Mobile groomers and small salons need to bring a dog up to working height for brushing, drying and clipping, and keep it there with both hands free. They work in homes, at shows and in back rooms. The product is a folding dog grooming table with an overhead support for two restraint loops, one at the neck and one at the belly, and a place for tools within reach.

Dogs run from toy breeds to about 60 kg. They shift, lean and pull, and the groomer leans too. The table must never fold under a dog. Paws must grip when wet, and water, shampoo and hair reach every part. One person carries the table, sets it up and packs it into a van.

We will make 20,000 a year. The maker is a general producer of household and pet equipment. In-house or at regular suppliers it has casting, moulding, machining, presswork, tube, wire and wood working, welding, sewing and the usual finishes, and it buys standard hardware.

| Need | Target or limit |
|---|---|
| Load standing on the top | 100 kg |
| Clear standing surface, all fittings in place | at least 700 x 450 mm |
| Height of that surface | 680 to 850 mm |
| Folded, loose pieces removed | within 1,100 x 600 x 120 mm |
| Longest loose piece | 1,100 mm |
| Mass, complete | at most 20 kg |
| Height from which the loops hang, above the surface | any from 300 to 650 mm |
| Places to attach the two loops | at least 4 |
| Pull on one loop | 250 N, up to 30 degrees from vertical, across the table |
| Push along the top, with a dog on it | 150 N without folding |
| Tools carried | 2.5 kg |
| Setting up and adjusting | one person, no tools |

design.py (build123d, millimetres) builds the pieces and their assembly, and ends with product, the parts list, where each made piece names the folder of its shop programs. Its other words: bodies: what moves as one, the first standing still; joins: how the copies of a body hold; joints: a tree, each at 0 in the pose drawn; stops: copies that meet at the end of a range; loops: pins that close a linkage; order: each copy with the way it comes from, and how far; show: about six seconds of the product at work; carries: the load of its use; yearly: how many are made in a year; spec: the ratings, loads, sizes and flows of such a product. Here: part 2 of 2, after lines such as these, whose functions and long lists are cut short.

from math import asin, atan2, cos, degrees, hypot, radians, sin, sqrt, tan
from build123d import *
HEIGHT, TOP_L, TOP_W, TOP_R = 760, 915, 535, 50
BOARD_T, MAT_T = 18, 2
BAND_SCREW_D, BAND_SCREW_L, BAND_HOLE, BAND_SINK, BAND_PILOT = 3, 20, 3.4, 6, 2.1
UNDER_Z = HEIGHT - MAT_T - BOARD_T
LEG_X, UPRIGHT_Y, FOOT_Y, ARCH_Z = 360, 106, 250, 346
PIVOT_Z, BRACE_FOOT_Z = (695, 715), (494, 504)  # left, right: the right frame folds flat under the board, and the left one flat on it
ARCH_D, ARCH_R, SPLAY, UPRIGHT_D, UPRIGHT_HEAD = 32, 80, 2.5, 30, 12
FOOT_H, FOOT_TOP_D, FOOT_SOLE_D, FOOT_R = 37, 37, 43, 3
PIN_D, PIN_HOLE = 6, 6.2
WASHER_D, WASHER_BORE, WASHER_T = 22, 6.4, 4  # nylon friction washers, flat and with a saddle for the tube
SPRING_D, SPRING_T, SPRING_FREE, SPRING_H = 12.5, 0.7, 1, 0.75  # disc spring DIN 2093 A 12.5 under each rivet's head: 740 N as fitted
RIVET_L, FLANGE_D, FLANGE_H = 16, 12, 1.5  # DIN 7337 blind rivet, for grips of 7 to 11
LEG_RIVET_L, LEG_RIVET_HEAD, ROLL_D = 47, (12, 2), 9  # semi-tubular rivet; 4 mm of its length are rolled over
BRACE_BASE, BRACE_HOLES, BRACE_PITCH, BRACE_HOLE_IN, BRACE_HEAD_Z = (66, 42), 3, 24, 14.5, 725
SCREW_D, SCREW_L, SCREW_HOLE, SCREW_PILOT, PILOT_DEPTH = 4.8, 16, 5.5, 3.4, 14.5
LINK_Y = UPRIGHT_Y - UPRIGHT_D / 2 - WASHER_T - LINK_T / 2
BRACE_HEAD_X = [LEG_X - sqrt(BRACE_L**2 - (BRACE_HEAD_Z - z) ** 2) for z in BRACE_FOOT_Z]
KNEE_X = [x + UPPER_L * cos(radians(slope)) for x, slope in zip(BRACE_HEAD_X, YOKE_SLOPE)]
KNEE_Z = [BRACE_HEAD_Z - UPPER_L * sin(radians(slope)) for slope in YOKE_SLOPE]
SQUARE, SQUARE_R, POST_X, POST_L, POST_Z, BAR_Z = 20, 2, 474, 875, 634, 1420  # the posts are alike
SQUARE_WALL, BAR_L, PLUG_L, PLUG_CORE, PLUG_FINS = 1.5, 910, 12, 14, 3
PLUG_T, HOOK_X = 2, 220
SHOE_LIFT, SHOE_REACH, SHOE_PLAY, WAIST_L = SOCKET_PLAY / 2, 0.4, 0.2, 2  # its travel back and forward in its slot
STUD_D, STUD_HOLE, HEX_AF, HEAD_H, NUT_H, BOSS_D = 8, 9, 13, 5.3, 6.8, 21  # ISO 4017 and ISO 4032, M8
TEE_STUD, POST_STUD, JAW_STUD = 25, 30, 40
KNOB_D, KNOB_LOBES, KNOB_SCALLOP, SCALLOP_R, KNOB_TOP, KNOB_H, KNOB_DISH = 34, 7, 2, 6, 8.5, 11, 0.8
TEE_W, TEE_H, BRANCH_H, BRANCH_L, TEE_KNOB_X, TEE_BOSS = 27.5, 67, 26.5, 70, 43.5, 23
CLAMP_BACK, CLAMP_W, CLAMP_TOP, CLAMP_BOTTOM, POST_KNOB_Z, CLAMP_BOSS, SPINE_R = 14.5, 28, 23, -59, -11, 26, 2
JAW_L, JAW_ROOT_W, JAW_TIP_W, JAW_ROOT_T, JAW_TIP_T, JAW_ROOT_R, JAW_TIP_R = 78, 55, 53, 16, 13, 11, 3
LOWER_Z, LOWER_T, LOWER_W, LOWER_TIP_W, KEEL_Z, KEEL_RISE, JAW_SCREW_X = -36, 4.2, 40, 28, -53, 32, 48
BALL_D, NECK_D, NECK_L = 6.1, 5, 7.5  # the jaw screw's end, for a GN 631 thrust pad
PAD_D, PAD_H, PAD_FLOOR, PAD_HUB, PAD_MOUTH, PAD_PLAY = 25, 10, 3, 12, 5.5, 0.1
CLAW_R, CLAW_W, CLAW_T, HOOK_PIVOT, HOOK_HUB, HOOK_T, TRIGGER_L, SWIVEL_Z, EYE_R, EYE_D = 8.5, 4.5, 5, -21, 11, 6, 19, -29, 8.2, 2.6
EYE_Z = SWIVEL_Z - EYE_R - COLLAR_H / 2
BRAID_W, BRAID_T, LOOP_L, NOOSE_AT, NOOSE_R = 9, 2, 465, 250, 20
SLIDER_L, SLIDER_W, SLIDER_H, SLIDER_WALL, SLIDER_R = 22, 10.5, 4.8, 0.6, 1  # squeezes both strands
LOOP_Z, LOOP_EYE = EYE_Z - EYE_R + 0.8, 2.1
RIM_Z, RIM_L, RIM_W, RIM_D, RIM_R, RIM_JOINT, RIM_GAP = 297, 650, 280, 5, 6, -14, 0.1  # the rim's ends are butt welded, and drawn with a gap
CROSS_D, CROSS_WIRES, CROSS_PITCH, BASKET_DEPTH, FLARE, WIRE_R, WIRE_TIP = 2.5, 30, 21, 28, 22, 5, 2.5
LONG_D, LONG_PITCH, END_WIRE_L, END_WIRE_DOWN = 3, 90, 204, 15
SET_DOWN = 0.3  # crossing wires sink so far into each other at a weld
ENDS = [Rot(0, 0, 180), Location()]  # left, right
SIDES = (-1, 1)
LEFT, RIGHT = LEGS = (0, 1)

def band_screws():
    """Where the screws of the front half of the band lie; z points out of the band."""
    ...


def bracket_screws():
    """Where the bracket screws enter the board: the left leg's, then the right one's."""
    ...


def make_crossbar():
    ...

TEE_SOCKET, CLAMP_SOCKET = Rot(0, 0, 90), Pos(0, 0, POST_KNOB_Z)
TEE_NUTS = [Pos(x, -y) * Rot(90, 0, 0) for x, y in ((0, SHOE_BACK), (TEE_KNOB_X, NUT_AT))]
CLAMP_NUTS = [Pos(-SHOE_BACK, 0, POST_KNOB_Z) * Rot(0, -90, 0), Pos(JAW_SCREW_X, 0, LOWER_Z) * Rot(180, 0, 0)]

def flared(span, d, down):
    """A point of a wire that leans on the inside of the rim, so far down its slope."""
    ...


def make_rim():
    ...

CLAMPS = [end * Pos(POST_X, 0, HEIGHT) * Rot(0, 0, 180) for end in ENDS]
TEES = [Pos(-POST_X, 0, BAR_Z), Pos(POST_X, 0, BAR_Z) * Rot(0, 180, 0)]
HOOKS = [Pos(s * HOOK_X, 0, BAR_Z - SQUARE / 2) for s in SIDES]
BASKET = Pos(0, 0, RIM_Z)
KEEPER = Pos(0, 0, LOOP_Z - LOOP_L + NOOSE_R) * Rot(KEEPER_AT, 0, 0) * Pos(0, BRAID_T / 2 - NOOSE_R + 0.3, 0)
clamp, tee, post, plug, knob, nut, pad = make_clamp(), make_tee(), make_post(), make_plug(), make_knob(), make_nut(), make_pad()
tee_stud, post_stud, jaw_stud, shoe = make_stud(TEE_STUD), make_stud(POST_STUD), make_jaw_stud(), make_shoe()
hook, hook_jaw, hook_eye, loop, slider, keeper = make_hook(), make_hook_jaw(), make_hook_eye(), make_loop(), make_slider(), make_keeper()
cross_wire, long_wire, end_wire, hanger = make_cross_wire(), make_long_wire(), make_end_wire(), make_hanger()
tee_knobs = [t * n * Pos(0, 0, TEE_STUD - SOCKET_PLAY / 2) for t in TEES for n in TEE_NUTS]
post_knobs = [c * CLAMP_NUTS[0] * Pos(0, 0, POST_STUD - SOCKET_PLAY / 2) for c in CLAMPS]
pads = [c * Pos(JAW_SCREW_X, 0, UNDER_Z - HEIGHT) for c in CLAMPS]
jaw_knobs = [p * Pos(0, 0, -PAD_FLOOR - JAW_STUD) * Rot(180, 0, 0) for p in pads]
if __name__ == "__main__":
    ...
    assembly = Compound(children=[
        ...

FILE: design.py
        *[Pos(s * POST_X, 0, POST_Z) * post for s in SIDES],  # Post
        *[Pos(s * POST_X, 0, POST_Z) * at * plug for s in SIDES for at in (Rot(180, 0, 0), Pos(0, 0, POST_L))],  # Plug
        Pos(0, 0, BAR_Z) * make_crossbar(),  # Crossbar-1

        *[at * n * nut for at in TEES for n in TEE_NUTS],  # Nut
        *[at * n * nut for at in CLAMPS for n in CLAMP_NUTS],  # Nut
        *[at * TEE_SOCKET * shoe for at in TEES],  # Shoe
        *[at * CLAMP_SOCKET * shoe for at in CLAMPS],  # Shoe
        *[at * knob for at in tee_knobs + post_knobs + jaw_knobs],  # Knob
        *[at * tee_stud for at in tee_knobs],  # Tee stud
        *[at * post_stud for at in post_knobs],  # Post stud
        *[at * jaw_stud for at in jaw_knobs],  # Jaw stud
        *[at * pad for at in pads],  # Pad
        *[at * hook for at in HOOKS],  # Hook
        *[at * hook_jaw for at in HOOKS],  # Hook jaw
        *[at * hook_eye for at in HOOKS],  # Hook eye
        *[at * Pos(0, 0, LOOP_Z) * loop for at in HOOKS],  # Loop
        *[at * Pos(0, 0, LOOP_Z - NOOSE_AT) * slider for at in HOOKS],  # Slider
        *[at * KEEPER * keeper for at in HOOKS],  # Keeper
        BASKET * make_rim(),  # Basket rim-1
        *[BASKET * at * Rot(0, 0, 90) * cross_wire for at in GridLocations(CROSS_PITCH, 0, CROSS_WIRES, 1)],  # Cross wire
        *[BASKET * at * long_wire for at in GridLocations(0, LONG_PITCH, 1, 3)],  # Long wire
        *[end * BASKET * Pos(flared(RIM_L, 2 * LONG_D + CROSS_D - 2 * SET_DOWN, END_WIRE_DOWN)) * end_wire for end in ENDS],  # End wire
        *[end * BASKET * Pos(RIM_L / 2, 0) * hanger for end in ENDS],  # Hanger
    ])


def copies(name, *numbers):
    return [f"{name}-{n}" for n in numbers]


def made(folder, material, finish):
    return {"folder": folder, "material": material, "finish": finish}


STAINLESS, PLATED, NYLON = ("stainless steel 304", "polished stainless steel"), ("steel DC01", "zinc steel"), ("PA6-GF30", "black plastic")
WIRE = ("mild steel S235", "black paint")
SNAP = {"bought": "swivel trigger snap hook 55 mm, with its spring", "material": "zinc", "finish": "chrome"}
pieces = {
    "Board": made("board", "birch plywood", "birch plywood"),
    "Edge band": made("edge_band", "aluminium 6063-T6", "aluminium"),
    "Leg bracket": made("leg_bracket", *PLATED),
    "Low leg bracket": made("low_leg_bracket", *PLATED),
    "Brace bracket": made("brace_bracket", *PLATED),
    "Brace yoke": made("brace_yoke", *PLATED),
    "Lower link": made("lower_link", *PLATED),
    "Foot disc": made("foot_disc", *PLATED),
    "Arch": made("arch", *STAINLESS),
    "Upright": made("upright", *STAINLESS),
    "Long upright": made("long_upright", *STAINLESS),
    "Post": made("post", *STAINLESS),
    "Crossbar": made("crossbar", *STAINLESS),
    "Slider": made("slider", *STAINLESS),
    "Foot": made("foot", "rubber NR", "black rubber"),
    "Clamp": made("clamp", *NYLON),
    "Tee": made("tee", *NYLON),
    "Shoe": made("shoe", "stainless spring steel 301", "stainless steel"),
    "Knob": made("knob", *NYLON),
    "Jaw stud": {**made("jaw_stud", "cold-heading steel C10C", "zinc steel"), "threads": [{"male": True, "d": STUD_D, "pitch": 1.25, "from": [0, 0, 0], "to": [0, 0, NECK_L - JAW_STUD]}]},
    "Basket rim": made("basket_rim", *WIRE),
    "Cross wire": made("cross_wire", *WIRE),
    "Long wire": made("long_wire", *WIRE),
    "End wire": made("end_wire", *WIRE),
    "Hanger": {**made("hanger", *WIRE), "set": True},
    "Mat": {"bought": f"embossed non-slip rubber matting {MAT_T} mm, from the roll", "material": "rubber NR", "finish": "#3f6fbf rubber"},
    "Plug": {"bought": f"ribbed tube insert {SQUARE} x {SQUARE}, for walls of 1 to 2", "material": "LDPE", "finish": "dark grey plastic"},
    "Band screw": {"bought": f"WOOD {BAND_SCREW_D}x{BAND_SCREW_L}"},
    "Bracket screw": {"bought": f"TAPPING {SCREW_D}x{SCREW_L}"},
    "Leg rivet": {"bought": f"semi-tubular rivet {PIN_D} x {LEG_RIVET_L}, steel", "material": "cold-heading steel C10C", "finish": "zinc steel", "set": True},
    **{name: {"bought": f"blind rivet {PIN_D} x {RIVET_L}, steel", "material": "cold-heading steel C10C", "finish": "zinc steel", "set": True} for name in ("Brace rivet", "Knee rivet", "Link rivet")},
    "Washer": {"bought": f"nylon washer {WASHER_BORE} x {WASHER_D} x {WASHER_T}", "material": "PA6", "finish": "white plastic"},
    "Saddle washer": {"bought": f"nylon saddle washer {WASHER_BORE} x {WASHER_D} x {WASHER_T}, for tube {UPRIGHT_D}", "material": "PA6", "finish": "white plastic"},
    "Disc spring": {"bought": f"disc spring DIN 2093 A {SPRING_D}, {SPRING_D} x {PIN_HOLE} x {SPRING_T}, 740 N as fitted", "material": "spring steel", "finish": "zinc steel", "flexible": True},
    "Nut": {"bought": f"ISO4032 M{STUD_D}"},
    "Tee stud": {"bought": f"ISO4017 M{STUD_D}x{TEE_STUD}"},
    "Post stud": {"bought": f"ISO4017 M{STUD_D}x{POST_STUD}"},
    "Pad": {"bought": f"snap-on thrust pad GN 631, {PAD_D} across, for a ball of {BALL_D}", "material": "acetal (POM)", "finish": "black plastic"},
    "Hook": SNAP, "Hook jaw": SNAP, "Hook eye": SNAP,
    "Keeper": {"bought": f"strap keeper for braid {BRAID_W} x {BRAID_T}", "material": "acetal (POM)", "finish": "black plastic"},
    "Loop": {"bought": f"nylon braid {BRAID_W} x {BRAID_T}, by the metre", "material": "fabric", "finish": "black fabric", "flexible": True},
}

UP, DOWN, X, Y = [0, 0, 1], [0, 0, -1], [1, 0, 0], [0, 1, 0]
PITCH, SLACKEN, HANGER_SWING, TRIGGER, UNHOOK = 1.25, 180, 110, 30, 10
FOLD = (170.1, 180.15)  # at the knees: the left arch lies on the right one, whose feet lie on the board
LOWEST = HEIGHT - BAR_Z + SQUARE / 2 - EYE_Z + EYE_R + EYE_D / 2  # the hooks touch the mat; they would swing aside and let the tees down to the clamps
LIFTED_OFF = POST_Z + POST_L + PLUG_T + TEE_H / 2 - BAR_Z + 1  # the tees are clear of the posts
BAR_SPARE = POST_X - TEE_W / 2 - BAR_L / 2  # between the bar's end and the floor of its socket
EDGE_RUN = 202.9  # a clamp's jaw meets the band's lip at the corner
BASKET_DROP = RIM_Z - BASKET_DEPTH - CROSS_D / 2 - LONG_D  # the basket stands on the floor
WIRES, LONG_WIRES, END_WIRES = copies("Cross wire", *range(1, CROSS_WIRES + 1)), copies("Long wire", 1, 2, 3), copies("End wire", 1, 2)
STUDS = copies("Tee stud", 1, 2, 3, 4) + copies("Post stud", 1, 2) + copies("Jaw stud", 1, 2)


def both(name, value):
    return {f"left {name}": value, f"right {name}": value}


def joint(name, kind, on, moves, at, axis, **words):
    return {"name": name, "type": kind, "on": on, "moves": moves, "at": at, "axis": axis, **words}


def put(names, way, travel):
    return {"put": [names] if isinstance(names, str) else names, "from": way, "travel": travel}


def group(name, first, *steps):
    return {"group": name, "steps": [{"put": [first] if isinstance(first, str) else first}, *steps]}


def knob_steps(n, way):
    return [group(f"knob {n}", STUDS[n - 1], put(f"Knob-{n}", way, KNOB_H)), put(f"@knob {n}", way, JAW_STUD)]


bodies = {"top": [], "crossbar": ["Crossbar-1"], "basket": ["Basket rim-1", *WIRES, *LONG_WIRES, *END_WIRES]}
joins = [["Mat-1", "Board-1", "glue"]]
joins += [[wire, other, "weld"] for wire in WIRES for other in ("Basket rim-1", *LONG_WIRES)]  # resistance welds
joins += [[wire, other, "weld"] for wire in LONG_WIRES for other in ("Basket rim-1", *END_WIRES)]
joins += [[f"Plug-{n}", post, "press"] for n, post in enumerate(copies("Post", 1, 1, 2, 2), 1)]
joins += [[f"Nut-{n}", host, "overmould"] for n, host in enumerate(copies("Tee", 1, 1, 2, 2) + copies("Clamp", 1, 1, 2, 2), 1)]
joins += [[f"Knob-{n}", stud, "overmould"] for n, stud in enumerate(STUDS, 1)]
joints = [joint("left post", "slide", "left clamp", "left post", [-POST_X, 0, HEIGHT], UP, range=[LOWEST, HEIGHT + CLAMP_TOP + PLUG_T - POST_Z], comes_out=True,
                holds_by=["Shoe-3", "Post-1"], after={"left post knob": SLACKEN, "right tee knob": SLACKEN, **both("loop", 90)}),
          joint("right post", "slide", "right clamp", "right post", [POST_X, 0, HEIGHT], UP, range=[PLUG_T - POST_Z, BAR_Z + TEE_H / 2 + PLUG_T - POST_Z], comes_out=True,
                holds_by=["Shoe-4", "Post-2"], after={"right post knob": SLACKEN, "right tee knob": SLACKEN}),
          joint("crossbar height", "slide", "left post", "left tee", [-POST_X, 0, BAR_Z], UP, range=[LOWEST, LIFTED_OFF], comes_out=True,
                holds_by=["Shoe-1", "Post-1"], after={**both("tee knob", SLACKEN), **both("loop", 90)}),
          *(joint(f"{side} bar socket", "slide", on, moves, [s * BAR_L / 2, 0, BAR_Z], X, range=[-BAR_SPARE, BRANCH_L - POST_X + BAR_L / 2], comes_out=True,
                  holds_by=[stud, "Crossbar-1"], after={"crossbar height": LIFTED_OFF, **both("tee knob", SLACKEN), f"{side} bar knob": SLACKEN})
            for side, s, on, moves, stud in (("left", -1, "left tee", "crossbar", "Tee stud-2"), ("right", 1, "crossbar", "right tee", "Tee stud-4"))),
          joint("basket lift", "slide", "top", "basket", [0, 0, RIM_Z], UP, range=[-BASKET_DROP, UNHOOK], loose=True, after=both("hanger", HANGER_SWING))]
stops = [{"joint": name, "at": LOWEST, "between": ["Hook eye-1", "Mat-1"]} for name in ("left post", "crossbar height")]
stops += [{"joint": f"{side} bar socket", "at": -BAR_SPARE, "between": ["Crossbar-1", f"Tee-{n}"]} for n, side in ((1, "left"), (2, "right"))]
loops, leg_steps, hanger_steps, clamp_steps, tee_steps, hook_steps, loop_steps = [], [], [], [], [], [], []

for n, (side, s) in enumerate((("left", -1), ("right", 1)), 1):
    pair, outward = (2 * n - 1, 2 * n), [s, 0, 0]

    # Leg frame and brace: a four-bar linkage, worked at the knee
    i, leg, brace = n - 1, f"{side} leg", f"{side} brace"
    uprights, brackets = copies(("Upright", "Long upright")[i], 1, 2), copies(("Leg bracket", "Low leg bracket")[i], 1, 2)
    fourth = lambda name, *sets: [f"{name}-{k + 4 * m}" for m in sets for k in pair]  # this leg's copies among sets of four
    bodies[leg] = [f"Arch-{n}", *uprights, *(c for name in ("Foot", "Foot disc", "Link rivet") for c in copies(name, *pair)), *fourth("Saddle washer", 0, 1, 2), *fourth("Disc spring", 2)]
    bodies[brace] = [f"Brace yoke-{n}", *copies("Knee rivet", *pair), *fourth("Washer", 1)]
    joints += [joint(leg, "hinge", "top", leg, [s * LEG_X, 0, PIVOT_Z[i]], [0, s, 0]), joint(brace, "hinge", "top", brace, [s * BRACE_HEAD_X[i], 0, BRACE_HEAD_Z], [0, -s, 0])]
    stops += [{"joint": f"{side} knee", "at": FOLD[i], "between": (["Arch-1", "Arch-2"], ["Foot-3", "Board-1"])[i]}]
    frame_steps, brace_steps, link_steps = [], [], []
    for k, y, upright, bracket in zip(pair, (-s, s), uprights, brackets):
        link, out, inward, along_leg = f"{side} {'front' if y < 0 else 'back'} link", [0, y, 0], [0, -y, 0], Vector(0, y * sin(radians(SPLAY)), -cos(radians(SPLAY)))
        # Standing, the knee lies past centre on its tab; there and folded, the sprung friction washers of all pivots hold it
        worked = dict(range=[0, FOLD[i]], lifted=True, holds_by=[f"Disc spring-{k + 4}", f"Knee rivet-{k}"],
                      after={"basket lift": -BASKET_DROP, **both("hanger", HANGER_SWING), **({"right knee": FOLD[RIGHT]} if i == LEFT else {})})
        bodies[link] = [f"Lower link-{k}", f"Disc spring-{k + 4}"]
        joints += [joint(f"{side} knee" if y < 0 else f"{side} back knee", "hinge", brace, link, [s * KNEE_X[i], y * LINK_Y, KNEE_Z[i]], [0, s, 0], **(worked if y < 0 else {}))]
        loops += [{"between": [link, leg], "at": [s * LEG_X, y * LINK_Y, BRACE_FOOT_Z[i]], "axis": Y}]
        stops += [{"joint": f"{side} knee", "at": 0, "between": [f"Brace yoke-{n}", f"Lower link-{k}"]}]
        joins += [[upright, f"Arch-{n}", "weld"], [f"Foot-{k}", f"Arch-{n}", "press"]]  # TIG weld
        frame_steps += [put(f"Saddle washer-{k + 4}", inward, 10), put(f"Saddle washer-{k + 8}", out, 10), put(bracket, UP, 60), put(f"Disc spring-{k + 12}", inward, 10), put(f"Leg rivet-{k}", inward, 50)]
        frame_steps += [group(f"foot {k}", f"Foot-{k}", put(f"Foot disc-{k}", -along_leg, FOOT_H)), put(f"@foot {k}", along_leg, FOOT_H), put(f"Saddle washer-{k}", inward, 10)]
        brace_steps += [put(name, out, 20) for name in (f"Washer-{k + 4}", f"Lower link-{k}", f"Disc spring-{k + 4}", f"Knee rivet-{k}")]
        brace_steps += [put(f"Washer-{k}", inward, 10), put(f"Brace bracket-{k}", inward, 10), put(f"Disc spring-{k}", out, 10), put(f"Brace rivet-{k}", out, 20)]
        link_steps += [put(f"Disc spring-{k + 8}", inward, 10), put(f"Link rivet-{k}", inward, 20)]
    screws = len(bracket_screws()) // 2
    leg_steps.append([group(leg, f"Arch-{n}", put(uprights, UP, 20), *frame_steps,
                            group(brace, f"Brace yoke-{n}", *brace_steps), put(f"@{brace}", [-s, 0, 0], 40), *link_steps),
                      {"put": [f"@{leg}"], "path": [[0, 0, -45], [s * 400, 0, 0]]},
                      {"put": copies("Bracket screw", *range(i * screws + 1, n * screws + 1)), "path": [[0, 0, -150], [0, -TOP_W, 0]]}])

    # Hanger
    rim_end = [s * RIM_L / 2, 0, RIM_Z]
    bodies[f"{side} hanger"] = [f"Hanger-{n}"]
    joints += [joint(f"{side} hanger", "hinge", "basket", f"{side} hanger", rim_end, [0, -s, 0], slack=True)]
    hanger_steps += [{"put": [f"Hanger-{n}"], "turn": {"at": rim_end, "axis": [0, s, 0], "angle": 70}, "path": [[-s * 18, 0, 0], [0, 0, 30]]}]

    # Clamp, tee and their knobs
    bodies[f"{side} tee"], bodies[f"{side} clamp"] = [f"Tee-{n}", *copies("Nut", *pair)], [f"Clamp-{n}", *copies("Nut", *(k + 4 for k in pair))]
    bodies[f"{side} bar knob"] = [f"Knob-{pair[1]}", f"Tee stud-{pair[1]}"]
    bodies[f"{side} tee knob"], bodies[f"{side} post knob"] = [f"Knob-{pair[0]}", f"Tee stud-{pair[0]}"], [f"Knob-{n + 4}", f"Post stud-{n}"]
    bodies[f"{side} post"] = [f"Post-{n}", *copies("Plug", *pair)]
    bodies[f"{side} jaw screw"] = [f"Knob-{n + 6}", f"Jaw stud-{n}"]
    bodies[f"{side} pad"] = [f"Pad-{n}"]
    stops += [{"joint": f"{side} clamp", "at": y * EDGE_RUN, "between": [f"Clamp-{n}", f"Edge band-{2 if y < 0 else 1}"]} for y in SIDES]
    unscrew = dict(pitch=PITCH, range=[0, 6 * 360], comes_out=True)
    joints += [joint(f"{side} tee knob", "screw", f"{side} tee", f"{side} tee knob", [s * POST_X, -TEE_BOSS, BAR_Z], [0, -1, 0], **unscrew),
               joint(f"{side} bar knob", "screw", f"{side} tee", f"{side} bar knob", [s * (POST_X - TEE_KNOB_X), -TEE_BOSS, BAR_Z], [0, -1, 0], **unscrew),
               joint(f"{side} post knob", "screw", f"{side} clamp", f"{side} post knob", [s * (POST_X + CLAMP_BOSS), 0, HEIGHT + POST_KNOB_Z], outward, **unscrew),
               joint(f"{side} clamp", "slide", "top", f"{side} clamp", [s * POST_X, 0, HEIGHT], Y, range=[-EDGE_RUN, EDGE_RUN], holds_by=[f"Pad-{n}", "Board-1"],
                     after={f"{side} jaw screw": 2 * SLACKEN, "crossbar height": LIFTED_OFF, **both("tee knob", SLACKEN)}),  # it also lifts over the lip and comes off
               joint(f"{side} jaw screw", "screw", f"{side} clamp", f"{side} jaw screw", [s * (POST_X - JAW_SCREW_X), 0, HEIGHT + LOWER_Z], DOWN,
                     pitch=PITCH, range=[0, (UNDER_Z - PAD_H - HEIGHT - LOWER_Z) / PITCH * 360])]  # off the board it closes 4 mm further
    joints += [joint(f"{side} pad", "hinge", f"{side} jaw screw", f"{side} pad", [s * (POST_X - JAW_SCREW_X), 0, UNDER_Z - PAD_FLOOR - BALL_D / 2], UP)]
    joins += [[f"Pad-{n}", f"Jaw stud-{n}", "snap"]]
    # Each post knob drives a shoe, which clamps the post against the socket's V; slack, the shoe floats back in its slot
    for host, screw, k, z, back in (("tee", "tee", n, BAR_Z, [0, -1, 0]), ("clamp", "post", n + 2, HEIGHT + POST_KNOB_Z, outward)):
        name = f"{side} {host} shoe"
        bodies[name] = [f"Shoe-{k}"]
        joints += [joint(name, "slide", f"{side} {host}", name, Vector(s * POST_X, 0, z) + Vector(back) * SQUARE / 2, back, range=[0, SHOE_LIFT], after={f"{side} {screw} knob": SLACKEN})]
        joins += [[f"Shoe-{k}", f"{host.title()}-{n}", "snap"]]
    clamp_steps += [group(f"{side} clamp", copies("Nut", *(k + 4 for k in pair)), put(f"Clamp-{n}", Y, JAW_ROOT_W), put(f"Shoe-{n + 2}", UP, TEE_H + 1), *knob_steps(n + 4, outward)),
                    {"put": [f"@{side} clamp"], "path": [[0, 0, 2], [s * JAW_L, 0, 0]]}, put(f"Pad-{n}", [-s, 0, 0], 30), *knob_steps(n + 6, DOWN),
                    group(f"{side} post", f"Post-{n}", put(f"Plug-{pair[0]}", DOWN, 15), put(f"Plug-{pair[1]}", UP, 15)), put(f"@{side} post", UP, 160)]
    tee_steps += [group(f"{side} tee", copies("Nut", *pair), put(f"Tee-{n}", Y, TEE_W), put(f"Shoe-{n}", [0, 0, -s], TEE_H + 1),
                        *(step for k in pair for step in knob_steps(k, [0, -1, 0]))), put(f"@{side} tee", outward, BRANCH_L)]

    # Hook and loop
    hook_at = lambda z: [s * HOOK_X, 0, BAR_Z - SQUARE / 2 + z]
    bodies.update({f"{side} hook": [f"Hook-{n}"], f"{side} trigger": [f"Hook jaw-{n}"], f"{side} swivel": [f"Hook eye-{n}"], f"{side} loop": [f"Loop-{n}", f"Keeper-{n}"], f"{side} slider": [f"Slider-{n}"]})
    joints += [joint(f"{side} hook", "hinge", "crossbar", f"{side} hook", hook_at(SQUARE_WALL), X, slack=True),  # it can be clipped to the other bridges too
               joint(f"{side} trigger", "hinge", f"{side} hook", f"{side} trigger", hook_at(HOOK_PIVOT), Y, range=[0, TRIGGER], holds_by=[f"Hook-{n}", f"Hook jaw-{n}"]),
               joint(f"{side} swivel", "hinge", f"{side} hook", f"{side} swivel", hook_at(SWIVEL_Z), UP),
               joint(f"{side} loop", "hinge", f"{side} swivel", f"{side} loop", hook_at(LOOP_Z), X, slack=True),
               joint(f"{side} slider", "slide", f"{side} loop", f"{side} slider", hook_at(LOOP_Z - NOOSE_AT), UP,
                     range=[0, NOOSE_AT - SLIDER_L - LOOP_EYE - BRAID_T], holds_by=[f"Slider-{n}", f"Loop-{n}"])]  # it also slides down, drawing the noose shut
    joins += [[f"Keeper-{n}", f"Loop-{n}", "press"]]
    # The snap is clipped to the mounted bar: its claw goes over a bridge, and its jaw comes the same way, held open, and swings shut
    way_in = [[0, 0, 3], [-13.5, 0, 0], [0, 0, -20]]
    hook_steps += [{"put": [f"Hook-{n}", f"Hook eye-{n}"], "path": way_in},
                   {"put": [f"Hook jaw-{n}"], "turn": {"at": hook_at(HOOK_PIVOT), "axis": Y, "angle": TRIGGER}, "path": way_in}]
    loop_steps += [put(f"Slider-{n}", DOWN, 30), put(f"Keeper-{n}", DOWN, 30), {"put": [f"Loop-{n}"], "in_place": "threaded"}]

# The maker fits both legs, and the pads on the loose clamps; the user hangs the basket last, by swinging its hangers.
order = [{"put": ["Board-1"]}, put("Mat-1", UP, 10), put(copies("Edge band", 1, 2), UP, 30),
         *(put(f"Band screw-{n}", at.z_axis.direction, 25) for n, at in enumerate([end * at for end in ENDS for at in band_screws()], 1)),
         *leg_steps[0],
         group("basket", "Basket rim-1", put(LONG_WIRES, UP, 40), put(WIRES + END_WIRES, UP, 40), *hanger_steps), {"put": ["@basket"], "path": [[0, 0, 40], [100, 0, 0]]},
         *leg_steps[1], *clamp_steps, group("crossbar", "Crossbar-1", *tee_steps), put("@crossbar", UP, 140), *hook_steps, *loop_steps]

product = {
    "name": "Folding dog grooming table", "yearly": 20000,
    "pieces": pieces, "bodies": bodies, "joins": joins, "joints": joints, "stops": stops, "loops": loops, "order": order,
    "carries": [{"on": ["Mat-1"], "newtons": 1334}, {"on": ["Crossbar-1"], "newtons": 300}, {"on": LONG_WIRES, "newtons": 30}],  # the dog, its weight in the loops, the tools
    "spec": {"size": [None, 600, None], "grams": 16500, "use": "wet",
             "loads": [{"on": "Crossbar-1", "newtons": 150, "way": Y, "at": [HOOK_X, 0, BAR_Z]}]},  # the part across the table of a 300 N pull at 30 degrees
    "show": [{"move": both("tee knob", SLACKEN), "seconds": 0.4},
             {"move": {"crossbar height": -120, **both("slider", 130), **both("swivel", 90)}, "seconds": 1},
             {"move": {**both("tee knob", 0), "basket lift": UNHOOK}, "seconds": 0.4},
             {"move": both("hanger", HANGER_SWING), "seconds": 0.4},
             {"move": {"basket lift": -BASKET_DROP}, "seconds": 0.6},
             {"move": {"right knee": FOLD[RIGHT]}, "seconds": 1.6},
             {"move": {"left knee": FOLD[LEFT]}, "seconds": 1.6}],
}
